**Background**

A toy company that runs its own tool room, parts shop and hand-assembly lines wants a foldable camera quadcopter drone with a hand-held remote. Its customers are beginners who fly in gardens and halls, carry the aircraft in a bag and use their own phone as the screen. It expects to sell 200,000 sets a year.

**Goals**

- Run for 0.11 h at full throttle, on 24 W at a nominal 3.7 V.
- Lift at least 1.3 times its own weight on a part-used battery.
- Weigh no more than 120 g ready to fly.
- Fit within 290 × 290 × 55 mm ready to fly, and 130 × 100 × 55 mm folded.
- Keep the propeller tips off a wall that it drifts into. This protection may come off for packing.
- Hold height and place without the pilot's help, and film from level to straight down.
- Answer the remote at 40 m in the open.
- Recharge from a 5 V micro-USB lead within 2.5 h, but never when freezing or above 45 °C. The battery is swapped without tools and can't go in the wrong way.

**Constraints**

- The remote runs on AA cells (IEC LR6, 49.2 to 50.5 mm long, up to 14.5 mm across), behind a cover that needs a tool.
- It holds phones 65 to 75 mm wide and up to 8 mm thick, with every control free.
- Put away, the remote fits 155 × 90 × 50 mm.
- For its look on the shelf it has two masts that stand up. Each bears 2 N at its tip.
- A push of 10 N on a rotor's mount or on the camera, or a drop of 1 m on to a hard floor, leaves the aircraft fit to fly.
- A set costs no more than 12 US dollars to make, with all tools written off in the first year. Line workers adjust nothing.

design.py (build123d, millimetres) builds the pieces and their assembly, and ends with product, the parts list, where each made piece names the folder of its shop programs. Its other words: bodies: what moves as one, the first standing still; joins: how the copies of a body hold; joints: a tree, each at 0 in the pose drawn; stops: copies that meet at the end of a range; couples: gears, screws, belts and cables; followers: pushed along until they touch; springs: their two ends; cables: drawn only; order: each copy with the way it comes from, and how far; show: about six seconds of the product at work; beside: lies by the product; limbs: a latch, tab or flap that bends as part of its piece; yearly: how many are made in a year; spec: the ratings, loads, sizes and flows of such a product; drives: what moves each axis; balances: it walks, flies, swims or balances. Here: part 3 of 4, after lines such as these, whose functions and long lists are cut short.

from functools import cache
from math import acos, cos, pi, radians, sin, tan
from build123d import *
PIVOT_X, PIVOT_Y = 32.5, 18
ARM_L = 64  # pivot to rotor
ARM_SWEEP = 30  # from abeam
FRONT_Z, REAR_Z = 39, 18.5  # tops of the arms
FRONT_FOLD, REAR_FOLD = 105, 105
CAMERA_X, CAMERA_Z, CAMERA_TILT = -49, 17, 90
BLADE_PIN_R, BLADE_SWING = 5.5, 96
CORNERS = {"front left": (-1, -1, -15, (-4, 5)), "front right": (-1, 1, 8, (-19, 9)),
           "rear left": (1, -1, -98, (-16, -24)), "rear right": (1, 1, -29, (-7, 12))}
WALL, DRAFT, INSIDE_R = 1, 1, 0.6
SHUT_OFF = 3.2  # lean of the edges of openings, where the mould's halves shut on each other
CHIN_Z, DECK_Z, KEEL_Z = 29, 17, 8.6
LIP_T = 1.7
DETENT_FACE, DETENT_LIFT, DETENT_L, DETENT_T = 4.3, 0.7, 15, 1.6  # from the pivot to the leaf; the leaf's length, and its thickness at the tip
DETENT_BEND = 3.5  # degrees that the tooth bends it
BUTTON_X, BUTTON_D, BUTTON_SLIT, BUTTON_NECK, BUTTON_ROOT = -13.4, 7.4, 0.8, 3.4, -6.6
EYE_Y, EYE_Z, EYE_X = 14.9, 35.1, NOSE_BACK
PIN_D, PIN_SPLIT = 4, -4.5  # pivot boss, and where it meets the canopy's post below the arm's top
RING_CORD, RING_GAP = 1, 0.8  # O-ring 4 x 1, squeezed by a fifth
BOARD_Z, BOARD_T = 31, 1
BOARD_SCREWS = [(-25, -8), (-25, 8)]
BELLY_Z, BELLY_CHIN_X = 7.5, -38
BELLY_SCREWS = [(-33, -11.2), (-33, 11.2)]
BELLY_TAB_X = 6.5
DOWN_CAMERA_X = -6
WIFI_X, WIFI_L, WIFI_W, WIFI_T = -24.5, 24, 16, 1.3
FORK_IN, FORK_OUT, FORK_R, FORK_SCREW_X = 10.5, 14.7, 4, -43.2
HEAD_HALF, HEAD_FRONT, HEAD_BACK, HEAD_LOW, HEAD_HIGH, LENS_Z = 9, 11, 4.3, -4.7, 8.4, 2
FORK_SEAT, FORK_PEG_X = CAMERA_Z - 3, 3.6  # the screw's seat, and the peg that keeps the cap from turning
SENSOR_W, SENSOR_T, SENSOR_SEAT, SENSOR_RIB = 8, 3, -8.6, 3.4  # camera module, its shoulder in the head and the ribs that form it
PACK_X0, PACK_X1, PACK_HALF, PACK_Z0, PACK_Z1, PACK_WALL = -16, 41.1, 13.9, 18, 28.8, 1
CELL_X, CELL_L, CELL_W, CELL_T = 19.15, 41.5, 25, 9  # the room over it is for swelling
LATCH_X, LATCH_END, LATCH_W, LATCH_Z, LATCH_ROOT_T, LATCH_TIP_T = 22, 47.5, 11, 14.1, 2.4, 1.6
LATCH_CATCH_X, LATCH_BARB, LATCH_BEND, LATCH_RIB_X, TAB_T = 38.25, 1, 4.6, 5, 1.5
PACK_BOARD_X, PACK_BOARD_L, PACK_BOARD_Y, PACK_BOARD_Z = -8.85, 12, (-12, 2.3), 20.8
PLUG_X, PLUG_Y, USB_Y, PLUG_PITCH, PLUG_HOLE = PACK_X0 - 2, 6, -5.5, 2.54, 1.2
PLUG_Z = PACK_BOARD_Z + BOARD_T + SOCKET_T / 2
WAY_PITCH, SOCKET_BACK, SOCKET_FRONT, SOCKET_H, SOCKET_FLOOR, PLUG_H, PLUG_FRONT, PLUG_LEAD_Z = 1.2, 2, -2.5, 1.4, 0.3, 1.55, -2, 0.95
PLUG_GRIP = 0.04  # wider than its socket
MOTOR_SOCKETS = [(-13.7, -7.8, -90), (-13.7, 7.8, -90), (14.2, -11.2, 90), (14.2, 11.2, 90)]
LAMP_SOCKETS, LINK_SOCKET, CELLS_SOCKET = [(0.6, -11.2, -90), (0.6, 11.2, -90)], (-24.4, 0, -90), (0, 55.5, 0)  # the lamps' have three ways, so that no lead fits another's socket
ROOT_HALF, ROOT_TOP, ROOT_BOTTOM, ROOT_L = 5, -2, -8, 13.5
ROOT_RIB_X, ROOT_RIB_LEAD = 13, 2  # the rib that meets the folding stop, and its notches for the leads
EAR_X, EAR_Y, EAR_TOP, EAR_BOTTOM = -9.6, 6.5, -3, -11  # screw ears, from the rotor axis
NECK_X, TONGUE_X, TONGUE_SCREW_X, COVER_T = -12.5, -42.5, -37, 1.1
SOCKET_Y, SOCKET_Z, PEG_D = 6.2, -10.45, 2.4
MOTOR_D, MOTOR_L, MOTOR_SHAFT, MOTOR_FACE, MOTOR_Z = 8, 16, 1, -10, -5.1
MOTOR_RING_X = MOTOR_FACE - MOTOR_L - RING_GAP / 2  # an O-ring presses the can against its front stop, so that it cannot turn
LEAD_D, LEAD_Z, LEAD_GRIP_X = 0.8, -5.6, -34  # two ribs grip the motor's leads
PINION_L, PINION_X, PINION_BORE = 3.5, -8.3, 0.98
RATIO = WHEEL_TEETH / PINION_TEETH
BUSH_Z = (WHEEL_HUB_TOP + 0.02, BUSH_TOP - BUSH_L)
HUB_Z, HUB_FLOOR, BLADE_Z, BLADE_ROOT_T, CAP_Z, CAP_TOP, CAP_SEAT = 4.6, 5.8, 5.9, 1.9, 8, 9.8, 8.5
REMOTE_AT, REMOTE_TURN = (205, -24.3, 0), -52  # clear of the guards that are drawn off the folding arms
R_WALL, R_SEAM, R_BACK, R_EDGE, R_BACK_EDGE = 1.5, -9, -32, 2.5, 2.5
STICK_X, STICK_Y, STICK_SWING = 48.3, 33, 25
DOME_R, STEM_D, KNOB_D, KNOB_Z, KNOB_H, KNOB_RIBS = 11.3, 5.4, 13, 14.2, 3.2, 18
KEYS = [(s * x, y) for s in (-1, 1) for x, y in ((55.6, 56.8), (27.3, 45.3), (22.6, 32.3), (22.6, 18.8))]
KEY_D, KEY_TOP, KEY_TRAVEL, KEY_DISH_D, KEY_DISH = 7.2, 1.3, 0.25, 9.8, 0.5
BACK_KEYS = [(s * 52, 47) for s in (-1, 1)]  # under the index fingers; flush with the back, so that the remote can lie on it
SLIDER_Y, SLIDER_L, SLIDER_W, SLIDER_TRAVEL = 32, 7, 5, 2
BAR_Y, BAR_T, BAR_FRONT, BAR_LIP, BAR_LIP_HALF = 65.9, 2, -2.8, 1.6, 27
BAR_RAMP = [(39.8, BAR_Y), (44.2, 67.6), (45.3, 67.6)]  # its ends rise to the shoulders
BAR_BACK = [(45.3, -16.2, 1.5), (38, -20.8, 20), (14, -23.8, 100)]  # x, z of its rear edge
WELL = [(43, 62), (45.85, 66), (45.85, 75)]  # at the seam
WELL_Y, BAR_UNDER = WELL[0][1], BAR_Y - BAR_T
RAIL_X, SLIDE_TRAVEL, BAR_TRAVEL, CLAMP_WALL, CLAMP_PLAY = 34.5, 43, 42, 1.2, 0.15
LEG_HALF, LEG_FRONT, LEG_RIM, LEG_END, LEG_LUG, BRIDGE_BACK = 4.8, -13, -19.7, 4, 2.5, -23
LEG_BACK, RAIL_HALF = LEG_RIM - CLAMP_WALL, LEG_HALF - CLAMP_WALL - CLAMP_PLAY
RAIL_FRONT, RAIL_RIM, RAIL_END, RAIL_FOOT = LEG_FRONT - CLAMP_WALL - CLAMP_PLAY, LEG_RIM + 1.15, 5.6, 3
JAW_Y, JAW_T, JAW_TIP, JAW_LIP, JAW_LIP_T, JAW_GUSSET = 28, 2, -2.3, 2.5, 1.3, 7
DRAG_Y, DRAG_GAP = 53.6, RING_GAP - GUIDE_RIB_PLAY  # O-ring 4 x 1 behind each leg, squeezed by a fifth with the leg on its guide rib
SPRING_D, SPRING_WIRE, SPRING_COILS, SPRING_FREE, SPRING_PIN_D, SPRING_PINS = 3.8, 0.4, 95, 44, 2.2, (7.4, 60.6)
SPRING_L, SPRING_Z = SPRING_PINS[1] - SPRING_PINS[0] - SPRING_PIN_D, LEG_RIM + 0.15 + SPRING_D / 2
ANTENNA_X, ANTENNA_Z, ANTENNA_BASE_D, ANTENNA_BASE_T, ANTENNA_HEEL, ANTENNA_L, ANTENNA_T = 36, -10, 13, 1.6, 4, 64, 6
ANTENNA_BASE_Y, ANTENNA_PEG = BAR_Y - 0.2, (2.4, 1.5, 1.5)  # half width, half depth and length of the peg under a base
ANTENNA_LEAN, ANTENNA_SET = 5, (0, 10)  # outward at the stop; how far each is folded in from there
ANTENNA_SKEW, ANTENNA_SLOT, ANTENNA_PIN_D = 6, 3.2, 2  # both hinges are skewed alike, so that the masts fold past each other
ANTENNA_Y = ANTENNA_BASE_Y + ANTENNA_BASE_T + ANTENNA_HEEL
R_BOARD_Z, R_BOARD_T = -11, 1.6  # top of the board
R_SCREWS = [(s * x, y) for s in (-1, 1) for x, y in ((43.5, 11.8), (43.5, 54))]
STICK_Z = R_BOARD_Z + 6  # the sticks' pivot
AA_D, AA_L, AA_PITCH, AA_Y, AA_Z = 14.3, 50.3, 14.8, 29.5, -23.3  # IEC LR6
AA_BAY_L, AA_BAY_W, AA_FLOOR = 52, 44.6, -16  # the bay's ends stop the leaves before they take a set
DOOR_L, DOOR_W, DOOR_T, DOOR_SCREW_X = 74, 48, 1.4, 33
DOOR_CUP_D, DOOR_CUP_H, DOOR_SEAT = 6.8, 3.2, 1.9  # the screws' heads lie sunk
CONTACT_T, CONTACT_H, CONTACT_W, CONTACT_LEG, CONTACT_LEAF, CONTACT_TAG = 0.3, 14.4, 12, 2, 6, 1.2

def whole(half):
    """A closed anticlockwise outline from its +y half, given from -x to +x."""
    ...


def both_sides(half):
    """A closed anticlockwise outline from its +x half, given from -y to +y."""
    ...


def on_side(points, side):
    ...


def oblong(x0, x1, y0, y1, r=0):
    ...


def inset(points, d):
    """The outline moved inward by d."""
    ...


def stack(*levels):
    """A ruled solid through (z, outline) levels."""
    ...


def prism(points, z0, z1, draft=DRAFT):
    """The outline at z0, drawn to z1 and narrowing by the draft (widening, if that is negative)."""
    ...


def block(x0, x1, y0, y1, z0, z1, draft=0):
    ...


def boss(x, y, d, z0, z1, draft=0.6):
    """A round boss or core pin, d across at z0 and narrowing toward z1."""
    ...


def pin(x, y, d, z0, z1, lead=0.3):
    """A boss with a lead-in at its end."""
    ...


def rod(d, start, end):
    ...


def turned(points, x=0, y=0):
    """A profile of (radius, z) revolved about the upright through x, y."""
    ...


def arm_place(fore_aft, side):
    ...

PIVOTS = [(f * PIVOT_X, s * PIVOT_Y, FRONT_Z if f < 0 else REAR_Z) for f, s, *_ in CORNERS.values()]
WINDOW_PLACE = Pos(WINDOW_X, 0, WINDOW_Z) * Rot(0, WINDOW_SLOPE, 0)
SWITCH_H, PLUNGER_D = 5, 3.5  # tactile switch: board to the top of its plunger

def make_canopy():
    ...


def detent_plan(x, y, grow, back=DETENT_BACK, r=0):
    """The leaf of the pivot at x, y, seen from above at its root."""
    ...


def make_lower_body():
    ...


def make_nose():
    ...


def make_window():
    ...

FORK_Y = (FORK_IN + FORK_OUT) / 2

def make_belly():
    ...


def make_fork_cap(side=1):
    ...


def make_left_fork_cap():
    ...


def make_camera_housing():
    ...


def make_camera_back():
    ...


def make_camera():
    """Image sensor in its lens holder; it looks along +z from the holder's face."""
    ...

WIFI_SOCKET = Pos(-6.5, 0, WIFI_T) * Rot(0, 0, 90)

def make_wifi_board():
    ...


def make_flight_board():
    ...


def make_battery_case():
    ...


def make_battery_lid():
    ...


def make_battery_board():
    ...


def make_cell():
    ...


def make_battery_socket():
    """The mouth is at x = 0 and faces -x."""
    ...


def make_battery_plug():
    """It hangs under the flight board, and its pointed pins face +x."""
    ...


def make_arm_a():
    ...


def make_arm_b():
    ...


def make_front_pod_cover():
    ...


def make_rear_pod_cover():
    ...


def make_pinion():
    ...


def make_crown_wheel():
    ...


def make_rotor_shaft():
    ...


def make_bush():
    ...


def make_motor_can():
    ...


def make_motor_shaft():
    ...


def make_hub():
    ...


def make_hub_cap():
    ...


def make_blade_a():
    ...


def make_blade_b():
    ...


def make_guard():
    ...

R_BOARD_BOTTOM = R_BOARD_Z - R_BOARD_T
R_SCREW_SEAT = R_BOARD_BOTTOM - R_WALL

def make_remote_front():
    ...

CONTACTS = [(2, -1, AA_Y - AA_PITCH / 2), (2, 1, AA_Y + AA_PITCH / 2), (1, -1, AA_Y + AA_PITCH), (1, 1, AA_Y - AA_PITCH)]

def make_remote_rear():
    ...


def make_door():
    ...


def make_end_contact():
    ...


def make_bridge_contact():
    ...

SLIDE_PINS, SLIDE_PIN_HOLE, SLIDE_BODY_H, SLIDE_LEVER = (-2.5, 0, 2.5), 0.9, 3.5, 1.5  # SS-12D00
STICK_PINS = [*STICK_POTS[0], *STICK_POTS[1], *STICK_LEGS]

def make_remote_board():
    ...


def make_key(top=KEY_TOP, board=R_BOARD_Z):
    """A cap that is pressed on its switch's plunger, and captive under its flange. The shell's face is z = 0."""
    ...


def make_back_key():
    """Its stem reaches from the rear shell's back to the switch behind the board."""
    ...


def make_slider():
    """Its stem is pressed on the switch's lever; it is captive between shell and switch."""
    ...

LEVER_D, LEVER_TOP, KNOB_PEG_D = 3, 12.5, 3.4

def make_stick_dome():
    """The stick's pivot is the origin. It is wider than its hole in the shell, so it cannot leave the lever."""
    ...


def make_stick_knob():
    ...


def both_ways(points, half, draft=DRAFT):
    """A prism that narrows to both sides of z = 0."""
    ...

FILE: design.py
def make_antenna_base():
    """The remote's top edge is y = 0; the hinge's axis runs along z."""
    r, pivot, face = ANTENNA_BASE_D / 2, ANTENNA_BASE_T + ANTENNA_HEEL, ANTENNA_SLOT / 2 - 0.02
    with BuildPart() as base:
        add([rod(ANTENNA_BASE_D, (0, -1, 0), (0, ANTENNA_BASE_T - 0.5, 0)), rod(ANTENNA_BASE_D - 1.4, (0, 0, 0), (0, 3, 0))])
        add(both_ways(oblong(-r - 1, r + 1, 0, ANTENNA_BASE_T), r + 1, 0.6), mode=Mode.INTERSECT)
        add(both_ways(oblong(-ANTENNA_PEG[0], ANTENNA_PEG[0], -ANTENNA_PEG[2], 0.5), ANTENNA_PEG[1]))  # the peg sets the hinge's skew
        # lug, with a boss that centres the friction ring
        add(prism([(-3.3, 0.5), (3.3, 0.5), (3.3, pivot + 3.3, 3.2), (-3.3, pivot + 3.3, 3.2)], face - RING_GAP, -face, 0))
        add(boss(0, pivot, PIN_D, 0, face - 0.3, 0))
        add(boss(0, pivot, ANTENNA_PIN_D + 0.15, 5, -5, 0), mode=Mode.SUBTRACT)
    return base.part


def antenna_seats():
    """The flat round each base, and the hole for its peg."""
    peg = oblong(-ANTENNA_PEG[0] - 0.05, ANTENNA_PEG[0] + 0.05, -ANTENNA_PEG[1] - 0.05, ANTENNA_PEG[1] + 0.05)
    seat = Plane.XZ * (boss(0, 0, ANTENNA_BASE_D + 0.3, 0, -20, -1) + prism(peg, BAR_T, 0, -0.6))
    return [Pos(s * ANTENNA_X, ANTENNA_BASE_Y, ANTENNA_Z) * Rot(0, ANTENNA_SKEW, 0) * seat for s in (-1, 1)]


def rail_channel(side):
    half = RAIL_HALF - CLAMP_WALL
    return block(side * RAIL_X - half, side * RAIL_X + half, 0, BAR_UNDER, LEG_RIM - 1, RAIL_FRONT - CLAMP_WALL, 0.55)


def rail_fork(side):
    """The rail's lower end is open round the slide's spring pin."""
    half = SPRING_PIN_D / 2 + 0.4
    return block(side * RAIL_X - half, side * RAIL_X + half, RAIL_END - 0.1, SPRING_PINS[0] + half, RAIL_FRONT + 1, RAIL_RIM - 1, -SHUT_OFF)


def lip_recess():
    """The phone's edge lies in it, behind the bar's lip."""
    lip, back = BAR_FRONT - JAW_LIP_T, R_BACK
    lean, draft = ((lip - back) * tan(radians(a)) for a in (SHUT_OFF, 0.55))
    return stack((lip, oblong(-BAR_LIP_HALF, BAR_LIP_HALF, BAR_UNDER - BAR_LIP, BAR_UNDER + 0.2)),
                 (back, oblong(-BAR_LIP_HALF - lean, BAR_LIP_HALF + lean, BAR_UNDER - BAR_LIP - lean, BAR_UNDER + 0.2 + draft)))


def make_top_bar():
    """A plate with a lip for the phone under its front edge, and two hollow rails behind the phone."""
    end, back = BAR_RAMP[-1][0], min(z for _, z, _ in BAR_BACK)
    front_view = both_sides([(WELL[0][0] - 0.5, BAR_UNDER), (end, BAR_RAMP[-1][1] - 1.5), *BAR_RAMP[::-1]])
    with BuildPart() as bar:
        add(stack((back, inset(front_view, (RAIL_RIM - back) * tan(radians(0.55)))), (RAIL_RIM, front_view), (BAR_FRONT, inset(front_view, (BAR_FRONT - RAIL_RIM) * tan(radians(0.55))))))
        add(Plane.XZ * prism(both_sides([*BAR_BACK[::-1], (end + 1, 0)]), -60, -75, 0), mode=Mode.INTERSECT)
        add(block(-BAR_LIP_HALF, BAR_LIP_HALF, BAR_UNDER - BAR_LIP, BAR_UNDER + 1, BAR_FRONT - JAW_LIP_T, BAR_FRONT, 3))
        for s in (-1, 1):  # each rail has a foot that stops at the ribs of its leg's cover, and a pin for its spring
            x = s * RAIL_X
            add(block(x - RAIL_HALF, x + RAIL_HALF, RAIL_END, BAR_UNDER + 1, RAIL_RIM, RAIL_FRONT, 0.55))
            add(block(x - RAIL_HALF, x + RAIL_HALF, RAIL_END, RAIL_END + RAIL_FOOT, RAIL_RIM, LEG_RIM + CLAMP_PLAY, 0.55))
            add([rail_channel(s), rail_fork(s)], mode=Mode.SUBTRACT)
            add(pin(x, SPRING_PINS[1], SPRING_PIN_D, RAIL_FRONT - 1, LEG_RIM + 0.3))
        add([lip_recess(), *antenna_seats()], mode=Mode.SUBTRACT)
    return bar.part


def leg_channel(side):
    half = LEG_HALF - CLAMP_WALL
    return block(side * RAIL_X - half, side * RAIL_X + half, 0, 80, LEG_RIM, LEG_FRONT - CLAMP_WALL, 0.55)


def jaw_window(side):
    """The steel that forms the back of a jaw's lip comes through the leg's front wall."""
    return block(side * RAIL_X - JAW_T / 2, side * RAIL_X + JAW_T / 2, JAW_Y, JAW_Y + JAW_LIP, JAW_TIP - JAW_LIP_T, LEG_FRONT - 2, -SHUT_OFF)


def make_clamp_slide():
    """Two legs, open at the back, with a lower jaw on each, and the bridge between them that lies in the well."""
    lip = JAW_TIP - JAW_LIP_T
    jaw = [(JAW_Y - JAW_GUSSET, LEG_FRONT - 0.5), (JAW_Y, LEG_FRONT - 0.5), (JAW_Y, lip), (JAW_Y + JAW_LIP, lip), (JAW_Y + JAW_LIP - 0.8, JAW_TIP), (JAW_Y - 2, JAW_TIP)]
    with BuildPart() as slide:
        add(block(-RAIL_X, RAIL_X, WELL_Y, BAR_UNDER, LEG_RIM, LEG_FRONT, 0.55))
        add(block(LEG_HALF + 0.3 - RAIL_X, RAIL_X - LEG_HALF - 0.3, WELL_Y, BAR_UNDER, LEG_RIM, BRIDGE_BACK, 0.55))
        for s in (-1, 1):
            x = s * RAIL_X
            add(block(x - LEG_HALF, x + LEG_HALF, LEG_END, BAR_UNDER, LEG_RIM, LEG_FRONT, 0.55))
            add(block(*sorted((x, x - s * (LEG_HALF + 1.5))), LEG_END, LEG_END + LEG_LUG, LEG_RIM, LEG_FRONT, 0.55))
            add(Plane.YZ * prism(jaw, x - JAW_T, x + JAW_T, 0) & block(x - JAW_T / 2, x + JAW_T / 2, 0, 60, LEG_FRONT - 1, 0, 0.55))
            add([leg_channel(s), jaw_window(s)], mode=Mode.SUBTRACT)
            add(pin(x, SPRING_PINS[0], SPRING_PIN_D, LEG_FRONT - 1, LEG_RIM + 0.1))
    return slide.part


def make_slide_cover():
    """It closes a leg behind its rail. Its ribs locate it, guide the rail and stop the rail's foot."""
    half, top = LEG_HALF - CLAMP_WALL - 0.05, RAIL_RIM - CLAMP_PLAY
    with BuildPart() as cover:
        add(block(-LEG_HALF, LEG_HALF, LEG_END, BAR_UNDER - 0.1, LEG_RIM, LEG_BACK, DRAFT))
        add([block(*sorted((s * half, s * (half - CLAMP_WALL))), RAIL_END + RAIL_FOOT + BAR_TRAVEL, BAR_UNDER - 0.3, LEG_RIM, top, DRAFT) for s in (-1, 1)])
        add(block(-half, half, LEG_END + 0.1, RAIL_END - 0.4, LEG_RIM, top, DRAFT))
    return cover.part


def make_clamp_spring():
    with BuildPart() as spring:
        Cylinder(SPRING_D / 2, SPRING_L, align=(Align.CENTER, Align.CENTER, Align.MIN))
        Hole(SPRING_D / 2 - SPRING_WIRE)
    return spring.part


def antenna_slot():
    """Between the cheeks. It opens toward +x."""
    room = prism([(-6, -6), (30, -6), (30, 22), (-1.6, 22), (-2.2, 4.2), (-6, 4.2)], -3, 3, 0)
    return room & Plane.YZ * prism(oblong(-9, 30, -ANTENNA_SLOT / 2, ANTENNA_SLOT / 2), -2.5, 30, -0.55) + block(-6, -2.5, -6, 6, -ANTENNA_SLOT / 2, ANTENNA_SLOT / 2)


def make_antenna():
    """It stands along y from its pivot and folds toward +x. There is no wire in it."""
    h, half = ANTENNA_HEEL, ANTENNA_T / 2
    lean = tan(radians(ANTENNA_LEAN))
    side = [(-3.4, -h), (h, -h, h - 0.1), (h, 7.5), (0.3 - 23 * lean, 23), (-ANTENNA_L * lean - 0.7, ANTENNA_L, 1.2), (-ANTENNA_L * lean - 3.8, ANTENNA_L, 1.2)]
    with BuildPart() as antenna:
        add(stack((-half, inset(side, 0.35)), (0.3 - half, inset(side, 0.04)), (0, side), (half - 0.3, inset(side, 0.04)), (half, inset(side, 0.35))))
        add(Plane.YZ * prism(whole([(-9, half + 1), (10, half + 1), (10, half + 0.15), (ANTENNA_L + 1, half - 0.9)]), -20, 20, 0), mode=Mode.INTERSECT)
        add(antenna_slot(), mode=Mode.SUBTRACT)
        Hole(ANTENNA_PIN_D / 2 - 0.01)
    return antenna.part


# ================================================================ bought parts
def plug_half(ways):
    return (ways - 1) * WAY_PITCH / 2 + 0.95


def socket_body(ways):
    half = plug_half(ways)
    pocket = [block(-half, half, PLUG_FRONT, SOCKET_BACK - 0.5, SOCKET_FLOOR, 2), block(0.4 - half, half - 0.4, SOCKET_FRONT, 0, PLUG_LEAD_Z - 0.5, 2)]
    return block(-half - 0.55, half + 0.55, SOCKET_FRONT, SOCKET_BACK, 0, SOCKET_H) - pocket


def make_socket(ways):
    with BuildPart() as socket:
        add(socket_body(ways))
    return socket.part


def make_plug(ways):
    half = plug_half(ways) + PLUG_GRIP / 2
    with BuildPart() as plug:
        add(block(-half, half, PLUG_FRONT, SOCKET_BACK - 0.5, SOCKET_FLOOR, PLUG_H))
        chamfer(plug.faces().sort_by(Axis.Z)[0].edges(), 0.15)
    return plug.part


def make_switch_body():
    with BuildPart() as body:
        add(block(-3, 3, -3, 3, 0, 3.5))
        add([block(-4.5, 4.5, y - 0.35, y + 0.35, 0, 0.3) for y in (-2.25, 2.25)])  # terminals
        add([boss(0, 0, PLUNGER_D + 0.1, 3.5, 3, 0), block(-1.95, 1.95, -1.95, 1.95, 2.7 - KEY_TRAVEL, 3.1)], mode=Mode.SUBTRACT)
    return body.part


def make_switch_button():
    with BuildPart() as button:
        add(turned([(0, 2.7), (PLUNGER_D / 2, 2.7), (PLUNGER_D / 2, SWITCH_H - 0.1), (PLUNGER_D / 2 - 0.1, SWITCH_H), (0, SWITCH_H)]))
        add(block(-1.9, 1.9, -1.9, 1.9, 2.7, 3.08))
    return button.part


def make_slide_switch_body():
    reach, half = (SLIDE_LEVER + SLIDER_TRAVEL) / 2, SLIDE_LEVER / 2 + 0.05
    with BuildPart() as body:
        add(block(-4.25, 4.25, -1.85, 1.85, 0, SLIDE_BODY_H))
        add(block(-reach, reach, -half, half, SLIDE_BODY_H - 1, 9), mode=Mode.SUBTRACT)
        add([block(x - 0.25, x + 0.25, -0.15, 0.15, -2.8, 0) for x in SLIDE_PINS])  # clipped
    return body.part


def make_slide_switch_lever():
    half = SLIDE_LEVER / 2
    with BuildPart() as lever:
        add(block(-half, half, -half, half, SLIDE_BODY_H - 0.95, SLIDE_BODY_H + 5))
    return lever.part


def make_stick_body():
    """A gimbal in its frame with two potentiometers. The pivot is the origin."""
    with BuildPart() as body:
        add(block(-6.3, 6.3, -6.3, 6.3, R_BOARD_Z - STICK_Z, 3.4))
        add([block(6.3, 8.6, -4, 4, R_BOARD_Z - STICK_Z, 3), block(-4, 4, 6.3, 8.6, R_BOARD_Z - STICK_Z, 3)])
        add([boss(x, y, 0.8, R_BOARD_Z - STICK_Z, R_BOARD_BOTTOM - 1 - STICK_Z, 0) for x, y in STICK_PINS])
        Sphere(3.05, mode=Mode.SUBTRACT)
        add(turned([(0, 0), (1.9, 0), (5.2, 4), (0, 4)]), mode=Mode.SUBTRACT)
    return body.part


def make_stick_lever():
    with BuildPart() as lever:
        Sphere(3)
        add(boss(0, 0, LEVER_D, 0, LEVER_TOP, 0))
    return lever.part


def make_screw(d, length):
    """Pan-head thread-forming screw with a cross recess."""
    r, h = 0.95 * d, 0.83 * d
    with BuildPart() as screw:
        add(turned([(0, -length), (0.1 * d, -length), (d / 2, 0.8 * d - length), (d / 2, 0), (r, 0), (r, 0.58 * h), (0.68 * r, h), (0, h)]))
        with PolarLocations(0, 2, 0, 180):
            add(block(-0.55 * r, 0.55 * r, -0.12 * r, 0.12 * r, h / 2, h), mode=Mode.SUBTRACT)
    return screw.part


def make_grooved_pin():
    with BuildPart() as dowel:
        Cylinder(ANTENNA_PIN_D / 2, ANTENNA_T)
        chamfer(dowel.edges().filter_by(GeomType.CIRCLE), 0.25)
    return dowel.part


def make_ring():
    with BuildPart() as ring:
        Torus((PIN_D + RING_CORD) / 2, RING_CORD / 2)
    return ring.part


def make_lamp():
    with BuildPart() as lamp:
        add(turned([(0, 0), (1.9, 0), (1.9, 1), (1.5, 1), (1.5, 5.2, 1.45), (0, 5.2)]))
        add([block(x - 0.25, x + 0.25, -0.25, 0.25, -4, 0) for x in (-1.27, 1.27)])
    return lamp.part


def make_aa_cell():
    r = AA_D / 2
    with BuildPart() as cell:
        add(turned([(0, 0), (r, 0, 0.5), (r, AA_L - 1.2, 0.5), (2.55, AA_L - 1.2), (2.55, AA_L), (0, AA_L)]))
    return cell.part


# ================================================================ places
OVER = Rot(180, 0, 0)  # a screw that is driven upward
ALONG_X = Rot(0, 90, 0)
ARMS = [arm_place(f, s) for f, s, *_ in CORNERS.values()]
PODS = [arm * Pos(ARM_L, 0, 0) for arm in ARMS]
HANDS = [f * s for f, s, *_ in CORNERS.values()]  # 1: arm A, which folds anticlockwise and whose rotor turns clockwise
HUBS = [Pos(pod.position) * Rot(0, 0, corner[2]) for pod, corner in zip(PODS, CORNERS.values())]
BLADES = [[hub * Rot(0, 0, 180 * k) * Pos(BLADE_PIN_R, 0, BLADE_Z) * Rot(0, 0, angle) for k, angle in enumerate(corner[3])] for hub, corner in zip(HUBS, CORNERS.values())]
MOTORS = [pod * Pos(MOTOR_FACE, 0, MOTOR_Z) * ALONG_X for pod in PODS]
COVER_SCREWS = [(EAR_X, -EAR_Y, EAR_BOTTOM), (EAR_X, EAR_Y, EAR_BOTTOM), (TONGUE_SCREW_X, 0, MOTOR_Z - MOTOR_D / 2 - COVER_T)]
CAMERA = Pos(CAMERA_X, 0, CAMERA_Z)
WIFI = Pos(WIFI_X, 0, BELLY_Z + WALL)
REMOTE = Pos(REMOTE_AT) * Rot(0, 0, REMOTE_TURN) * Rot(90, 0, 0)
STICKS = [REMOTE * Pos(s * STICK_X, STICK_Y, STICK_Z) for s in (-1, 1)]
SWITCHES = [Pos(BUTTON_X, 0, BOARD_Z + BOARD_T) * Rot(0, 0, 90), *(REMOTE * Pos(x, y, R_BOARD_Z) for x, y in KEYS),
            *(REMOTE * Pos(x, y, R_BOARD_BOTTOM) * OVER for x, y in BACK_KEYS)]
LEAD_SOCKETS, EYE_SOCKETS, [FLIGHT_LINK] = ([Pos(x, y, BOARD_Z + BOARD_T) * Rot(0, 0, turn) for x, y, turn in kind] for kind in (MOTOR_SOCKETS, LAMP_SOCKETS, [LINK_SOCKET]))
LEAD_SOCKETS.append(REMOTE * Pos(*CELLS_SOCKET[:2], R_BOARD_BOTTOM) * Rot(0, 180, 0))
BACK_KEY_PLACES = [REMOTE * Pos(x, y, R_BACK) * OVER for x, y in BACK_KEYS]
SLIDER = REMOTE * Pos(SLIDER_TRAVEL / 2, SLIDER_Y, 0)
HINGES = [REMOTE * Pos(s * ANTENNA_X, ANTENNA_Y, ANTENNA_Z) * Rot(0, ANTENNA_SKEW, 0) for s in (-1, 1)]
ANTENNAS = [hinge * Rot(0, 90 + 90 * s, 0) * Rot(0, 0, -a) for hinge, s, a in zip(HINGES, (-1, 1), ANTENNA_SET)]
SPRINGS = [REMOTE * Pos(s * RAIL_X, SPRING_PINS[0] + SPRING_PIN_D / 2, SPRING_Z) * Rot(-90, 0, 0) for s in (-1, 1)]
CONTACT_PLACES = [REMOTE * Plane((end * AA_BAY_L / 2, y, AA_FLOOR - CONTACT_H), x_dir=(0, end, 0), z_dir=(-end, 0, 0)).location for _, end, y in CONTACTS]
AA_PLACES = [REMOTE * Pos(-way * AA_L / 2, AA_Y + k * AA_PITCH, AA_Z) * Rot(0, 90 * way, 0) for k, way in ((-1, 1), (0, -1), (1, 1))]


def point(place, x=0, y=0, z=0):
    return [round(v, 3) for v in (place * Pos(x, y, z)).position]


def way(place, x, y, z):
    return [round(v, 5) for v in (place * Pos(x, y, z)).position - place.position]


def copies(piece, *numbers):
    return [f"{piece}-{n}" for n in numbers]


if __name__ == "__main__":
    shapes = cache(lambda make, *sizes: make(*sizes))
    assembly = Compound(children=[
        Location() * make_lower_body(),  # Lower body-1
        Location() * make_canopy(),  # Canopy-1
        WINDOW_PLACE * make_window(),  # Light window-1
        Location() * make_nose(),  # Nose-1
        *[Pos(EYE_X + 1, s * EYE_Y, EYE_Z) * Rot(0, -90, 0) * shapes(make_lamp) for s in (-1, 1)],  # Eye lamp
        Pos(0, 0, BOARD_Z) * make_flight_board(),  # Flight board-1
        Pos(PLUG_X, PLUG_Y, PLUG_Z) * make_battery_plug(),  # Battery plug-1
        *[place * shapes(make_socket, 2) for place in LEAD_SOCKETS],  # Lead socket
        *[place * shapes(make_plug, 2) for place in LEAD_SOCKETS],  # Lead plug
        *[place * shapes(make_socket, 3) for place in EYE_SOCKETS],  # Lamp socket
        *[place * shapes(make_plug, 3) for place in EYE_SOCKETS],  # Lamp plug
        FLIGHT_LINK * make_socket(4),  # Link socket-1
        *[place * shapes(make_plug, 4) for place in (FLIGHT_LINK, WIFI * WIFI_SOCKET)],  # Link plug
        Location() * make_belly(),  # Belly cover-1
        CAMERA * Pos(0, FORK_Y, 0) * make_fork_cap(),  # Right fork cap-1
        CAMERA * Pos(0, -FORK_Y, 0) * make_left_fork_cap(),  # Left fork cap-1
        WIFI * make_wifi_board(),  # WiFi board-1
        CAMERA * make_camera_housing(),  # Camera housing-1
        CAMERA * make_camera_back(),  # Camera back-1
        CAMERA * Pos(SENSOR_SEAT, 0, LENS_Z) * Rot(0, -90, 0) * shapes(make_camera),  # Camera-1
        Pos(DOWN_CAMERA_X, 0, BELLY_Z + WALL + 1.8) * OVER * shapes(make_camera),  # Camera-2
        Location() * make_battery_case(),  # Battery case-1
        Location() * make_battery_lid(),  # Battery lid-1
        Pos(CELL_X, 0, PACK_Z0 + PACK_WALL) * make_cell(),  # Lithium cell-1
        Pos(PACK_BOARD_X, 0, PACK_BOARD_Z) * make_battery_board(),  # Battery board-1
        Pos(PACK_X0, PLUG_Y, PLUG_Z) * make_battery_socket(),  # Battery socket-1
        *[arm * shapes(make_arm_a) for arm, hand in zip(ARMS, HANDS) if hand > 0],  # Arm A
        *[arm * shapes(make_arm_b) for arm, hand in zip(ARMS, HANDS) if hand < 0],  # Arm B
        *[pod * shapes(make_front_pod_cover) for pod in PODS[:2]],  # Front pod cover
        *[pod * shapes(make_rear_pod_cover) for pod in PODS[2:]],  # Rear pod cover
        *[arm * Pos(0, 0, ROOT_BOTTOM - 0.3 + RING_GAP / 2) * shapes(make_ring) for arm in ARMS],  # Friction ring
        *[CAMERA * Pos(0, s * (FORK_IN - RING_GAP / 2), 0) * Rot(90, 0, 0) * shapes(make_ring) for s in (-1, 1)],  # Friction ring
        *[place * shapes(make_motor_can) for place in MOTORS],  # Motor
        *[place * shapes(make_motor_shaft) for place in MOTORS],  # Motor shaft
        *[pod * Pos(MOTOR_RING_X, 0, MOTOR_Z) * ALONG_X * shapes(make_ring) for pod in PODS],  # Motor ring
        *[pod * Pos(PINION_X, 0, MOTOR_Z) * ALONG_X * shapes(make_pinion) for pod in PODS],  # Pinion
        *[pod * shapes(make_crown_wheel) for pod in PODS],  # Crown wheel
        *[pod * shapes(make_rotor_shaft) for pod in PODS],  # Rotor shaft
        *[pod * Pos(0, 0, z) * shapes(make_bush) for pod in PODS for z in BUSH_Z],  # Bush
        *[hub * shapes(make_hub) for hub in HUBS],  # Hub
        *[hub * shapes(make_hub_cap) for hub in HUBS],  # Hub cap
        *[place * shapes(make_blade_a) for pair, hand in zip(BLADES, HANDS) if hand > 0 for place in pair],  # Blade A
        *[place * shapes(make_blade_b) for pair, hand in zip(BLADES, HANDS) if hand < 0 for place in pair],  # Blade B
        *[pod * shapes(make_guard) for pod in PODS],  # Guard
        *[hub * Pos(0, 0, CAP_SEAT) * shapes(make_screw, 1.4, 4) for hub in HUBS],  # Hub screw
        *[pod * Pos(at) * OVER * shapes(make_screw, 1.4, 6) for pod in PODS for at in COVER_SCREWS],  # Cover screw
        *[Pos(x, y, z + ROOT_BOTTOM - 0.3 - (LIP_T if x < 0 else REAR_Z + ROOT_BOTTOM - 0.3 - KEEL_Z)) * OVER * shapes(make_screw, 1.7, 10) for x, y, z in PIVOTS],  # Body screw
        *[Pos(x, y, BOARD_Z + BOARD_T) * shapes(make_screw, 1.4, 5) for x, y in BOARD_SCREWS],  # Board screw
        *[Pos(x, y, DECK_Z - 1.2) * OVER * shapes(make_screw, 1.4, 6) for x, y in BELLY_SCREWS],  # Belly screw
        Pos(BELLY_TAB_X, 0, BELLY_Z) * OVER * shapes(make_screw, 1.4, 6),  # Belly screw-3
        *[Pos(FORK_SCREW_X, s * FORK_Y, FORK_SEAT) * OVER * shapes(make_screw, 1.4, 6) for s in (-1, 1)],  # Fork screw
        REMOTE * make_remote_front(),  # Remote front-1
        REMOTE * make_remote_rear(),  # Remote rear-1
        REMOTE * Pos(0, AA_Y, R_BACK) * make_door(),  # Battery door-1
        REMOTE * Pos(0, 0, R_BOARD_BOTTOM) * make_remote_board(),  # Remote board-1
        *[place * shapes(make_switch_body) for place in SWITCHES],  # Switch
        *[place * shapes(make_switch_button) for place in SWITCHES],  # Switch button
        *[REMOTE * Pos(x, y, 0) * shapes(make_key) for x, y in KEYS],  # Key
        *[place * shapes(make_back_key) for place in BACK_KEY_PLACES],  # Back key
        REMOTE * make_top_bar(),  # Top bar-1
        REMOTE * make_clamp_slide(),  # Clamp slide-1
        *[REMOTE * Pos(s * RAIL_X, 0, 0) * shapes(make_slide_cover) for s in (-1, 1)],  # Slide cover
        *[place * shapes(make_clamp_spring) for place in SPRINGS],  # Clamp spring
        *[REMOTE * Pos(s * RAIL_X, DRAG_Y, LEG_BACK - DRAG_GAP / 2) * shapes(make_ring) for s in (-1, 1)],  # Slide ring
        REMOTE * Pos(0, SLIDER_Y, R_BOARD_Z) * make_slide_switch_body(),  # Slide switch-1
        SLIDER * Pos(0, 0, R_BOARD_Z) * make_slide_switch_lever(),  # Slide switch lever-1
        SLIDER * make_slider(),  # Slider-1
        *[place * shapes(make_stick_body) for place in STICKS],  # Stick unit
        *[place * shapes(make_stick_lever) for place in STICKS],  # Stick lever
        *[place * shapes(make_stick_dome) for place in STICKS],  # Stick dome
        *[place * Pos(0, 0, KNOB_Z) * shapes(make_stick_knob) for place in STICKS],  # Stick knob
        *[hinge * Pos(0, ANTENNA_BASE_Y - ANTENNA_Y, 0) * shapes(make_antenna_base) for hinge in HINGES],  # Antenna base
        *[place * shapes(make_antenna) for place in ANTENNAS],  # Antenna
        *[place * shapes(make_grooved_pin) for place in ANTENNAS],  # Antenna pin
        *[hinge * Pos(0, 0, (ANTENNA_SLOT - RING_GAP) / 2) * shapes(make_ring) for hinge in HINGES],  # Antenna ring
        *[place * shapes(make_bridge_contact) for place in CONTACT_PLACES[:2]],  # Bridge contact
        *[place * shapes(make_end_contact) for place in CONTACT_PLACES[2:]],  # End contact
        *[place * shapes(make_aa_cell) for place in AA_PLACES],  # AA cell
        *[REMOTE * Pos(x, y, R_SCREW_SEAT) * OVER * shapes(make_screw, 2.2, 9.5) for x, y in R_SCREWS],  # Remote screw
        *[REMOTE * Pos(s * DOOR_SCREW_X, AA_Y, R_BACK + DOOR_SEAT) * OVER * shapes(make_screw, 2.2, 6.5) for s in (-1, 1)],  # Door screw
    ])

# ================================================================ product
GREY, DARK, BLACK = "#5d686e plastic", "#47484d plastic", "#232325 plastic"
MOULDED = {"Lower body": ("ABS", GREY), "Canopy": ("ABS", GREY), "Light window": ("PC", "#a5382e plastic"), "Nose": ("ABS", DARK),
           "Belly cover": ("ABS", DARK), "Right fork cap": ("ABS", DARK), "Left fork cap": ("ABS", DARK),
           "Camera housing": ("ABS", "#b9b9bf paint"), "Camera back": ("ABS", DARK), "Battery case": ("ABS", GREY), "Battery lid": ("ABS", GREY),
           "Arm A": ("ABS", GREY), "Arm B": ("ABS", GREY), "Front pod cover": ("ABS", GREY), "Rear pod cover": ("ABS", GREY),
           "Pinion": ("PA6", "white plastic"), "Crown wheel": ("acetal (POM)", "white plastic"), "Hub": ("ABS", GREY), "Hub cap": ("ABS", GREY),
           "Blade A": ("PP", "#4a4845 plastic"), "Blade B": ("PP", "#4a4845 plastic"), "Guard": ("PP", "#4a4845 plastic"),
           "Remote front": ("ABS", DARK), "Remote rear": ("ABS", DARK), "Battery door": ("ABS", DARK), "Key": ("ABS", DARK),
           "Top bar": ("ABS", DARK), "Clamp slide": ("ABS", DARK), "Slide cover": ("ABS", DARK),
           "Back key": ("ABS", DARK), "Slider": ("ABS", DARK), "Stick dome": ("ABS", BLACK), "Stick knob": ("ABS", DARK),
           "Antenna base": ("ABS", BLACK), "Antenna": ("ABS", BLACK)}
MADE = {**MOULDED, "Rotor shaft": ("stainless steel 420", "stainless steel"), "Clamp spring": ("stainless steel 304", "stainless steel"),
        "Bridge contact": ("stainless spring steel 301", "nickel"), "End contact": ("stainless spring steel 301", "nickel"),
        "Flight board": ("FR4", "green"), "Battery board": ("FR4", "green"), "Remote board": ("FR4", "black")}
SCREWS = {"Hub screw": "1.4x4", "Cover screw": "1.4x6", "Body screw": "1.7x10", "Board screw": "1.4x5", "Belly screw": "1.4x6", "Fork screw": "1.4x6",
          "Remote screw": "2.2x9.5", "Door screw": "2.2x6.5"}
MOTOR = "coreless motor 8 x 16, knurled shaft 1, 55000 rpm unloaded at 4.2 V, 2.5 A peak"
SWITCH = "tactile switch 6 x 6 x 5, surface mount, 1.6 N"
SLIDE_SWITCH = "slide switch SS-12D00G5, one pole, two ways, 0.3 A"
STICK = "two-axis thumb stick, 13 frame, 2 x 5 kOhm potentiometers, spring centred, through-hole"
BOUGHT = {"Motor": (MOTOR, "steel, nickel plated", "nickel", 4.35), "Motor shaft": (MOTOR, "stainless steel", "steel", 0.15),
          "Bush": ("sintered bronze bush 1.5 x 3 x 2", "sintered bronze", "bronze", 0.07),
          "Antenna pin": ("grooved pin ISO 8740 2 x 6", "stainless steel", "blackened steel", 0.14),
          "Camera": ("VGA camera module 8 x 8 with lens and ribbon", "plastic, glass", "black plastic", 0.4),
          "WiFi board": ("WiFi video module for two cameras, with optical flow and serial port, 2.4 GHz, 3.7 V 0.25 A", "circuit board", "#1c3f7a plastic", 2.2),
          "Lithium cell": ("lithium polymer pouch cell 902540, 3.7 V, 800 mAh, 25 C, with protection board and thermistor", "foil pouch, lithium polymer", "silver foil", 18),
          "Battery plug": ("battery plug, 2 pins, 2.54 pitch, right angle, through-hole, 10 A", "pa6", "black plastic", 0.3),
          "Lead socket": ("socket Molex Pico-EZmate 78171-0002, 2 ways, 3 A", "pa6", "black plastic", 0.03),
          "Lead plug": ("plug Molex Pico-EZmate 78172-0002, 2 ways, 3 A", "pa6", "white plastic", 0.03),
          "Lamp socket": ("socket Molex Pico-EZmate 78171-0003, 3 ways, 2 A", "pa6", "black plastic", 0.04),
          "Lamp plug": ("plug Molex Pico-EZmate 78172-0003, 3 ways, 2 A", "pa6", "white plastic", 0.04),
          "Link socket": ("socket Molex Pico-EZmate 78171-0004, 4 ways, 2 A", "pa6", "black plastic", 0.05),
          "Link plug": ("plug Molex Pico-EZmate 78172-0004, 4 ways, 2 A", "pa6", "white plastic", 0.05),
          "Battery socket": ("battery socket, 2 ways, 2.54 pitch, crimp contacts, 10 A", "pa6", "black plastic", 0.25),
          "Switch": (SWITCH, "pa6", "black plastic", 0.25), "Switch button": (SWITCH, "pom", "grey plastic", 0.03),
          "Slide switch": (SLIDE_SWITCH, "zinc steel", "zinc steel", 0.3), "Slide switch lever": (SLIDE_SWITCH, "pom", "black plastic", 0.02),
          "Stick unit": (STICK, "zinc steel", "zinc steel", 3.5), "Stick lever": (STICK, "pom", "black plastic", 0.3)}
pieces = {name: {"folder": name.lower().replace(" ", "_"), "material": material, "finish": finish} for name, (material, finish) in MADE.items()}
pieces |= {name: {"bought": "TAPPING " + size, "finish": "blackened steel"} for name, size in SCREWS.items()}
pieces |= {name: dict(zip(("bought", "material", "finish", "grams"), data)) for name, data in BOUGHT.items()}
pieces |= {name: {"bought": "ORING 4x1"} for name in ("Friction ring", "Motor ring", "Antenna ring", "Slide ring")}
pieces |= {"Eye lamp": {"bought": "LED 3", "finish": "clear"}, "AA cell": {"bought": "CELL AA", "grams": 23}}
pieces["Bridge contact"]["flexible"] = pieces["End contact"]["flexible"] = True

UP, DOWN = [0, 0, 1], [0, 0, -1]
bodies, joins, joints, stops, couples, limbs, followers, drives, cables, order = {"frame": []}, [], [], [], [], [], [], [], [], []


def put(names, come_from=None, travel=None, **more):
    step = {"put": [names] if isinstance(names, str) else names}
    return step | ({"from": come_from, "travel": travel} if come_from else {}) | more


def wire(d, colour, *through):
    cables.append({"d": d, "finish": colour + " pvc", "through": [[body, point(place, *at)] for body, place, *run in through for at in run]})

def plugged(socket, way_number, ways=2):
    """The last two points of a lead, in the frame of the whole, where it runs into its plug."""
    return [point(socket, (way_number - (ways + 1) / 2) * WAY_PITCH, PLUG_FRONT - d, PLUG_LEAD_Z + rise) for d, rise in ((1.6, 0.25), (0, 0))]


# Rails. Aircraft: VBAT, 3.7 V from the cell through its protection, two 1.5 leads crimped in the pack's socket, and the plug, 3.4 A in hover, 6.5 A at full throttle, 10 A peak;
# 3.0 V, 60 mA from the flight board's regulator for controller, inertial sensor, barometer and radio.
# Each motor: a CSD17313Q2 (5 A, 20 A pulsed) with a 2 A flyback diode and a 20 milliohm shunt on the flight board, a 3 A plug, two 0.8 leads through the arm.
# Red or white is plus and goes to way 1, VBAT. Seen on the shaft's end, the red and blue motors of arms A then turn clockwise, the white and black ones of arms B anticlockwise.
# Blocked, its 0.55 ohms would draw 7 A. The controller reads each shunt in every pulse, holds the mean to 2.5 A, and cuts all four if one stays there for 0.2 s.
# Eye lamps: VBAT through 100 ohms, two leads and a plug each, returned by an AO3400A.
# WiFi module: VBAT 0.25 A through an AO3401A, ground and two serial lines, by four leads with a plug at each end; a ribbon to each camera.
# The serial lines carry the remote's camera key to it, and the phone's commands and the downward camera's drift back.
# There are no brakes, encoders or stop circuit: the power button puts the controller to sleep, and the gates' resistors stop motors, lamps and WiFi.
# Charging: 5 V by micro-USB to a TP4056 with a red lamp, and by two thin leads of its own to the cell; the cell's thermistor, on a third, stops it outside 2 to 44 C.
# Remote: 4.5 V, 50 mA from three AA cells, by the end contacts' two leads and their plug, a diode and the slide switch; 3.0 V from its regulator.
HERE = Location()
BOARD_TOP = BOARD_Z + BOARD_T
CELL_PADS = [(2.6, 1), (0.8, 1), (4.4, 1)]  # on the battery board: the cell's plus, minus and thermistor
AERIAL_PAD, R_AERIAL_PAD = (16.3, 3.5), (2.5, 23.5)
# Each rotor hovers at 7100 rpm and 2.3 mN m. At full throttle, with the cell sagging to 3.5 V, it turns 8600 rpm at 3.4 mN m,
# and the four lift about 165 g, 1.46 times the aircraft's 113 g. A fresh cell gives 9300 rpm.
ROTOR_RPM, MESH_EFFICIENCY = 9300, 0.85
MOTOR_TORQUE, MOTOR_PEAK = 0.001, 0.0017  # N m, at 1.55 and 2.5 A

STOWED_SPLAY, STOWED_SWING, GUARD_OFF = {True: 12, False: 24}, 81, 60

counts = {"A": 0, "B": 0}
for k, (corner, (fore_aft, side, hub_angle, blade_angles)) in enumerate(CORNERS.items()):
    n, hand, letter, front = k + 1, HANDS[k], "A" if HANDS[k] > 0 else "B", fore_aft < 0
    counts[letter] += 1
    arm, cover = f"Arm {letter}-{counts[letter]}", f"{'Front' if front else 'Rear'} pod cover-{k % 2 + 1}"
    blades, bushes = copies(f"Blade {letter}", 2 * counts[letter] - 1, 2 * counts[letter]), copies("Bush", 2 * n - 1, 2 * n)
    screws = copies("Cover screw", 3 * n - 2, 3 * n - 1, 3 * n)
    motor, spindle, pinion, wheel, shaft, hub, cap, hub_screw, guard, ring = (f"{name}-{n}" for name in (
        "Motor", "Motor shaft", "Pinion", "Crown wheel", "Rotor shaft", "Hub", "Hub cap", "Hub screw", "Guard", "Friction ring"))
    link, rotor, fold, out = f"{corner} arm", f"{corner} rotor", FRONT_FOLD if front else REAR_FOLD, way(ARMS[k], 1, 0, 0)
    bodies |= {link: [arm, cover, motor, f"Motor ring-{n}", *bushes, *screws], rotor: [shaft, wheel, hub, cap, hub_screw], f"{corner} motor": [spindle, pinion], f"{corner} guard": [guard]}
    joins += [[pinion, spindle, "press"], [wheel, shaft, "press"], [hub, shaft, "press"], *([bush, arm, "press"] for bush in bushes)]
    # for folding, the hub is turned across the arm and both blades are swung back along it
    turn = side * (90 - fore_aft * ARM_SWEEP) + hand * (90 + STOWED_SPLAY[front]) - hub_angle
    stowed = {rotor: (-hand * turn + 180) % 360 - 180} | {f"{corner} blade {j + 1}": hand * s * STOWED_SWING - blade_angles[j] for j, s in enumerate((1, -1))}
    joints += [{"name": f"{corner} fold", "type": "hinge", "on": "frame", "moves": link, "at": point(ARMS[k]), "axis": [0, 0, hand], "range": [0, fold],
                "holds_by": [arm, "Lower body-1"], "after": stowed},
               {"name": rotor, "type": "hinge", "on": link, "moves": rotor, "at": point(PODS[k]), "axis": [0, 0, -hand]},
               {"name": f"{corner} motor", "type": "hinge", "on": link, "moves": f"{corner} motor", "at": point(MOTORS[k]), "axis": out},
               {"name": f"{corner} guard", "type": "slide", "on": link, "moves": f"{corner} guard", "at": point(PODS[k], 4, 0, SOCKET_Z), "axis": out, "range": [0, GUARD_OFF], "loose": True}]
    stops += [{"joint": f"{corner} fold", "at": angle, "between": [arm, "Lower body-1"]} for angle in (0, fold)]
    leaf, root = detent_plan(*PIVOTS[k][:2], 0.3), PIVOTS[k][2] + ROOT_TOP - DETENT_L
    limbs.append({"name": f"{corner} detent", "of": "Lower body-1", "box": [[end(p[i] for p in leaf) for i in (0, 1)] + [z] for end, z in ((min, root + 0.3), (max, root + DETENT_L + 0.1))],
                  "at": [PIVOTS[k][0], side * (PIVOT_Y - DETENT_FACE - DETENT_T / 2), root + 0.3], "axis": [side, 0, 0], "range": [0, DETENT_BEND]})
    followers.append({"joint": f"{corner} detent", "between": [f"{corner} detent", arm], "toward": -1})
    couples.append({"follows": f"{corner} motor", "drive": rotor, "ratio": -hand * RATIO, "between": [pinion, wheel]})
    rated, peak = (round(torque * RATIO * MESH_EFFICIENCY, 4) for torque in (MOTOR_TORQUE, MOTOR_PEAK))
    drives.append({"joint": rotor, "by": [motor, spindle], "rated": rated, "peak": peak, "speed": ROTOR_RPM * 6})
    for j, (blade, place, angle) in enumerate(zip(blades, BLADES[k], blade_angles)):
        name, ends = f"{corner} blade {j + 1}", [-BLADE_SWING - angle, BLADE_SWING - angle]
        bodies[name] = [blade]
        joints.append({"name": name, "type": "hinge", "on": rotor, "moves": name, "at": point(place), "axis": UP, "range": ends, "holds_by": "load"})
        stops += [{"joint": name, "at": end, "between": [blade, hub]} for end in ends]
    order += [{"group": f"{corner} motor", "steps": [put([motor, spindle]), put(pinion, out, 8)]},
              {"group": f"{corner} shaft", "steps": [put(shaft), put(wheel, UP, 16)]},
              {"group": link, "steps": [put(arm), put(bushes[0], DOWN, 8), put(bushes[1], UP, 5), put(f"@{corner} shaft", DOWN, 18), put(hub, UP, 8),
                                        put(f"Motor ring-{n}", DOWN, 12), put(f"@{corner} motor", DOWN, 12), put(cover, DOWN, 10), put(screws, DOWN, 10), put(blades, UP, 6), put(cap, UP, 6), put(hub_screw, UP, 8)]}]
ARM_GROUPS = [f"@{corner} arm" for corner in CORNERS]
for joint in joints:  # the rear arms fold first
    if joint["name"] in ("front left fold", "front right fold"):
        rear = next(j for j in joints if j["name"] == joint["name"].replace("front", "rear"))
        joint["after"] |= rear["after"] | {rear["name"]: REAR_FOLD}

# camera and battery
bodies |= {"camera": ["Camera housing-1", "Camera back-1", "Camera-1"],
           "battery": ["Battery case-1", "Battery lid-1", "Lithium cell-1", "Battery board-1", "Battery socket-1"], "power switch": ["Switch button-1"]}
joins += [["Light window-1", "Canopy-1", "glue"], ["Nose-1", "Lower body-1", "glue"], ["Camera back-1", "Camera housing-1", "glue"]]  # two-part acrylic adhesive
joins += [["Camera-1", "Camera housing-1", "glue"], ["Camera-2", "Belly cover-1", "glue"], *([lamp, "Nose-1", "glue"] for lamp in copies("Eye lamp", 1, 2))]  # epoxy, which doesn't fog the lenses
joins += [["WiFi board-1", "Belly cover-1", "glue"], ["Lithium cell-1", "Battery case-1", "glue"]]  # foam tape under the module, 0.05 transfer tape under the cell
joins += [["Battery lid-1", "Battery case-1", "weld"]]  # ultrasonic
joins += [["Switch-1", "Flight board-1", "solder"], ["Battery plug-1", "Flight board-1", "solder"]]
FLIGHT_SOCKETS, FLIGHT_PLUGS = ([*copies(f"Lead {part}", 1, 2, 3, 4), *copies(f"Lamp {part}", 1, 2), f"Link {part}-1"] for part in ("socket", "plug"))
joins += [*([socket, "Flight board-1", "solder"] for socket in FLIGHT_SOCKETS), *([plug, socket, "press"] for plug, socket in zip(FLIGHT_PLUGS, FLIGHT_SOCKETS)),
          ["Link plug-2", "WiFi board-1", "press"], ["Lead socket-5", "Remote board-1", "solder"], ["Lead plug-5", "Lead socket-5", "press"]]
joints += [{"name": "camera tilt", "type": "hinge", "on": "frame", "moves": "camera", "at": point(CAMERA), "axis": [0, -1, 0], "range": [0, CAMERA_TILT],
            "holds_by": ["Friction ring-5", "Camera housing-1"]},
           {"name": "battery", "type": "slide", "on": "frame", "moves": "battery", "at": [CELL_X, 0, PLUG_Z], "axis": [1, 0, 0], "range": [0, 57.5], "comes_out": True,
            "after": {"battery latch": LATCH_BEND}, "holds_by": ["Battery case-1", "Lower body-1"]},
           {"name": "power switch", "type": "slide", "on": "frame", "moves": "power switch", "at": point(SWITCHES[0], 0, 0, SWITCH_H), "axis": DOWN, "range": [0, KEY_TRAVEL]}]
stops += [{"joint": "camera tilt", "at": 0, "between": ["Camera housing-1", "Lower body-1"]}, {"joint": "camera tilt", "at": CAMERA_TILT, "between": ["Camera housing-1", "Belly cover-1"]}]
limbs.append({"name": "battery latch", "of": "Battery case-1", "box": [[LATCH_X + 0.5, -LATCH_W / 2 - 0.3, LATCH_Z - 2], [LATCH_END + 1, LATCH_W / 2 + 0.3, PACK_Z0 - 1]],
              "at": [LATCH_X + 0.5, 0, LATCH_Z + LATCH_ROOT_T / 2], "axis": [0, -1, 0], "range": [0, LATCH_BEND]})
FORK_CAPS = ["Left fork cap-1", "Right fork cap-1"]
order += [{"group": "flight board", "steps": [put("Flight board-1"), put(["Switch-1", "Switch button-1"], UP, 8), put(FLIGHT_SOCKETS, UP, 5), put("Battery plug-1", DOWN, 5)]},
          {"group": "nose", "steps": [put("Nose-1"), put(copies("Eye lamp", 1, 2), [1, 0, 0], 10)]},
          {"group": "canopy", "steps": [put("Canopy-1"), put("Light window-1", DOWN, 30)]},
          {"group": "camera", "steps": [put("Camera housing-1"), put("Camera-1", [1, 0, 0], 16), put("Camera back-1", [1, 0, 0], 5),
                                        put("Friction ring-5", [0, -1, 0], 6), put("Friction ring-6", [0, 1, 0], 6)]},
          {"group": "belly", "steps": [put("Belly cover-1"), put(["WiFi board-1", "Camera-2"], UP, 12), put("@camera", UP, 12), put(FORK_CAPS, UP, 8),
                                       put(copies("Fork screw", 1, 2), DOWN, 10), put("Link plug-2", UP, 12)]},
          {"group": "battery", "steps": [put("Battery case-1"), put("Lithium cell-1", UP, 14), put("Battery board-1", UP, 12), put("Battery socket-1", UP, 12), put("Battery lid-1", UP, 10)]},
          # motors and lamps come with their leads and plugs, which are pressed in from above before the canopy goes on
          put("Lower body-1"), put(copies("Friction ring", 1, 2, 3, 4), UP, 12), *(put(group, UP, 40) for group in ARM_GROUPS),
          put("@flight board", UP, 25), put(copies("Board screw", 1, 2), UP, 10), put("@nose", UP, 15), put(FLIGHT_PLUGS, UP, 10),
          put("@canopy", UP, 35), put(copies("Body screw", 1, 2, 3, 4), DOWN, 14),
          put("@belly", DOWN, 20), put(copies("Belly screw", 1, 2, 3), DOWN, 16), put("@battery", [1, 0, 0], 65),
          *(put(f"Guard-{k + 1}", way(arm, 1, 0, 0), 16) for k, arm in enumerate(ARMS))]

# remote
FRONT, BACK = way(REMOTE, 0, 0, 1), way(REMOTE, 0, 0, -1)
COVERS, CLAMP_SPRINGS, SLIDE_RINGS, BASES = (copies(piece, 1, 2) for piece in ("Slide cover", "Clamp spring", "Slide ring", "Antenna base"))
bodies |= {"clamp slide": ["Clamp slide-1", *COVERS], "top bar": ["Top bar-1", *BASES, *copies("Antenna ring", 1, 2)]}
joins += [*([cover, "Clamp slide-1", "glue"] for cover in COVERS), *([base, "Top bar-1", "glue"] for base in BASES)]  # two-part acrylic adhesive
joints += [{"name": "clamp slide", "type": "slide", "on": "frame", "moves": "clamp slide", "at": point(REMOTE, 0, DRAG_Y, SPRING_Z), "axis": UP, "range": [0, SLIDE_TRAVEL],
            "holds_by": [SLIDE_RINGS[0], COVERS[0]]},
           {"name": "phone clamp", "type": "slide", "on": "clamp slide", "moves": "top bar", "at": point(REMOTE, 0, DRAG_Y, SPRING_Z), "axis": UP, "range": [0, BAR_TRAVEL]}]
stops += [*({"joint": "clamp slide", "at": at, "between": ["Clamp slide-1", "Remote rear-1"]} for at in (0, SLIDE_TRAVEL)),
          {"joint": "phone clamp", "at": 0, "between": ["Top bar-1", "Clamp slide-1"]}, {"joint": "phone clamp", "at": BAR_TRAVEL, "between": ["Top bar-1", COVERS[0]]}]
springs = [{"copy": copy, "from": ["clamp slide", point(place)], "to": ["top bar", point(place, 0, 0, SPRING_L)]} for copy, place in zip(CLAMP_SPRINGS, SPRINGS)]
for k, at in enumerate(KEYS):
    name = f"key {k + 1}"
    bodies[name] = [f"Key-{k + 1}", f"Switch button-{k + 2}"]
    joins += [[f"Switch-{k + 2}", "Remote board-1", "solder"], [*bodies[name], "press"]]
    joints.append({"name": name, "type": "slide", "on": "frame", "moves": name, "at": point(REMOTE, *at), "axis": BACK, "range": [0, KEY_TRAVEL]})
for k, side in enumerate(("left", "right")):
    n, key, stick, antenna = k + 1, f"{side} back key", f"{side} stick", f"{side} antenna"
    # a stick's own springs centre it rather than hold it
    bodies |= {key: [f"Back key-{n}", f"Switch button-{n + 9}"], stick: [f"Stick lever-{n}", f"Stick dome-{n}", f"Stick knob-{n}"], antenna: [f"Antenna-{n}", f"Antenna pin-{n}"]}
    joins += [[f"Switch-{n + 9}", "Remote board-1", "solder"], [*bodies[key], "press"], [f"Stick unit-{n}", "Remote board-1", "solder"], [f"Stick dome-{n}", f"Stick lever-{n}", "press"],
              [f"Stick knob-{n}", f"Stick dome-{n}", "glue"], [*bodies[antenna], "press"]]
    joints += [{"name": key, "type": "slide", "on": "frame", "moves": key, "at": point(BACK_KEY_PLACES[k]), "axis": FRONT, "range": [0, KEY_TRAVEL]},
               {"name": stick, "type": "ball", "on": "frame", "moves": stick, "at": point(STICKS[k]), "axis": FRONT,
                "range": {"tilt": [-STICK_SWING, STICK_SWING], "lean": [-STICK_SWING, STICK_SWING]}, "holds_by": [f"Stick lever-{n}", f"Stick unit-{n}"]},
               {"name": antenna, "type": "hinge", "on": "top bar", "moves": antenna, "at": point(ANTENNAS[k]), "axis": way(ANTENNAS[k], 0, 0, -1), "range": [-ANTENNA_SET[k], 90 - ANTENNA_SET[k]],
                "holds_by": [f"Antenna ring-{n}", f"Antenna-{n}"]}]
    stops += [{"joint": antenna, "at": angle - ANTENNA_SET[k], "between": [f"Antenna-{n}", f"Antenna base-{n}"]} for angle in (0, 90)]
    along = way(HINGES[k], 0, 0, 1)
    order.append({"group": antenna, "steps": [put(f"Antenna base-{n}"), put(f"Antenna ring-{n}", along, 8), put(f"Antenna-{n}", UP, 10), put(f"Antenna pin-{n}", along, 12)]})
bodies["slider"] = ["Slide switch lever-1", "Slider-1"]
joins += [["Slide switch-1", "Remote board-1", "solder"], ["Slider-1", "Slide switch lever-1", "press"]]
CELL_CONTACTS = [*copies("Bridge contact", 1, 2), *copies("End contact", 1, 2)]
joins += [[contact, "Remote rear-1", "snap"] for contact in CELL_CONTACTS]
joints.append({"name": "remote switch", "type": "slide", "on": "frame", "moves": "slider", "at": point(SLIDER), "axis": way(REMOTE, -1, 0, 0), "range": [0, SLIDER_TRAVEL]})
UNITS = [*([f"Switch-{n}", f"Switch button-{n}"] for n in range(2, 10)),
         ["Slide switch-1", "Slide switch lever-1"], *([f"Stick unit-{n}", f"Stick lever-{n}"] for n in (1, 2))]
order += [{"group": "remote board", "steps": [put("Remote board-1"), put("Lead socket-5", BACK, 5), *(put(unit, FRONT, 15) for unit in UNITS),
                                              put([*copies("Stick dome", 1, 2), *copies("Key", *range(1, 9)), "Slider-1"], FRONT, 15),
                                              *(put([f"Switch-{n}", f"Switch button-{n}"], BACK, 15) for n in (10, 11)), put(copies("Back key", 1, 2), BACK, 15)]},
          {"group": "top bar", "steps": [put("Top bar-1"), put("@left antenna", UP, 8), put("@right antenna", UP, 8)]},
          {"group": "clamp", "steps": [put("Clamp slide-1"), put("@top bar", UP, 65), put(CLAMP_SPRINGS, BACK, 8), put(COVERS, BACK, 6)]},
          {"group": "remote rear", "steps": [put("Remote rear-1"), put(CELL_CONTACTS, BACK, 20), put(SLIDE_RINGS, FRONT, 15), put("@clamp", FRONT, 20)]},
          {"group": "remote", "steps": [put("Remote front-1"), put("@remote board", BACK, 28), put("Lead plug-5", BACK, 8),
                                        put("@remote rear", BACK, 15), put(copies("Remote screw", 1, 2, 3, 4), BACK, 30),
                                        put(copies("Stick knob", 1, 2), FRONT, 6), put(copies("AA cell", 1, 2, 3), BACK, 20), put("Battery door-1", BACK, 5), put(copies("Door screw", 1, 2), BACK, 10)]},
          put("@remote", UP, 150)]

# Both leads of a motor pass the pivot on the folding side, so that folding pays them out; they are longest as drawn, and have a bight to spare.
for k, (corner, (fore_aft, side, *_)) in enumerate(CORNERS.items()):
    rear, hand = ARM_L + MOTOR_FACE - MOTOR_L, HANDS[k]
    for s, colour in zip((1, -1), ("blue", "red") if hand > 0 else ("white", "black")):
        level = LEAD_Z - 0.3 + 0.55 * s  # one over the other
        in_arm = [(rear, 1.1 * s, LEAD_Z), (rear - 3, 1.1 * s, LEAD_Z), (ARM_L + LEAD_GRIP_X, 2.2 * s, LEAD_Z), (ARM_L + TONGUE_SCREW_X, 2.6 * s, LEAD_Z - 0.2), (18, ROOT_RIB_LEAD * s, ROOT_BOTTOM + 0.9),
                  (ROOT_RIB_X, ROOT_RIB_LEAD * s, ROOT_BOTTOM + 0.6), (9, 0.5 + 1.2 * s, level - 0.7), (5.5, 1.9 + 0.4 * s, level), (2.6, 3.7, level)]
        if fore_aft < 0:
            z = FRONT_Z + level
            in_body = [(-27.8, 12.6, z + 0.8), (-28, 9.4, z + 2), (-25.6, 7, z + 2.6), (-22.6, 7.2 + 0.4 * s, z + 2), (-20, 7.8 + 0.6 * s, 34.1)]
        else:
            z, rise = REAR_Z + level, 22.2 - 0.6 * s
            in_body = [(27.6, 12.6, z), (24.8 - 0.3 * s, 10.4 - 0.5 * s, z + 0.9), (rise, 12.6, 15.6), (rise, 14.6, 18.4), (rise, 14.7, 22), (rise, 14.7, 28.6),
                       (rise - 0.3, 13.6, 32), (20.2 - 0.3 * s, 11.7 + 0.6 * s, 33.4)]
        wire(LEAD_D, colour, (f"{corner} arm", ARMS[k], *on_side(in_arm, hand)), ("frame", HERE, *on_side(in_body, side), *plugged(LEAD_SOCKETS[k], 1.5 + s * hand / 2)))
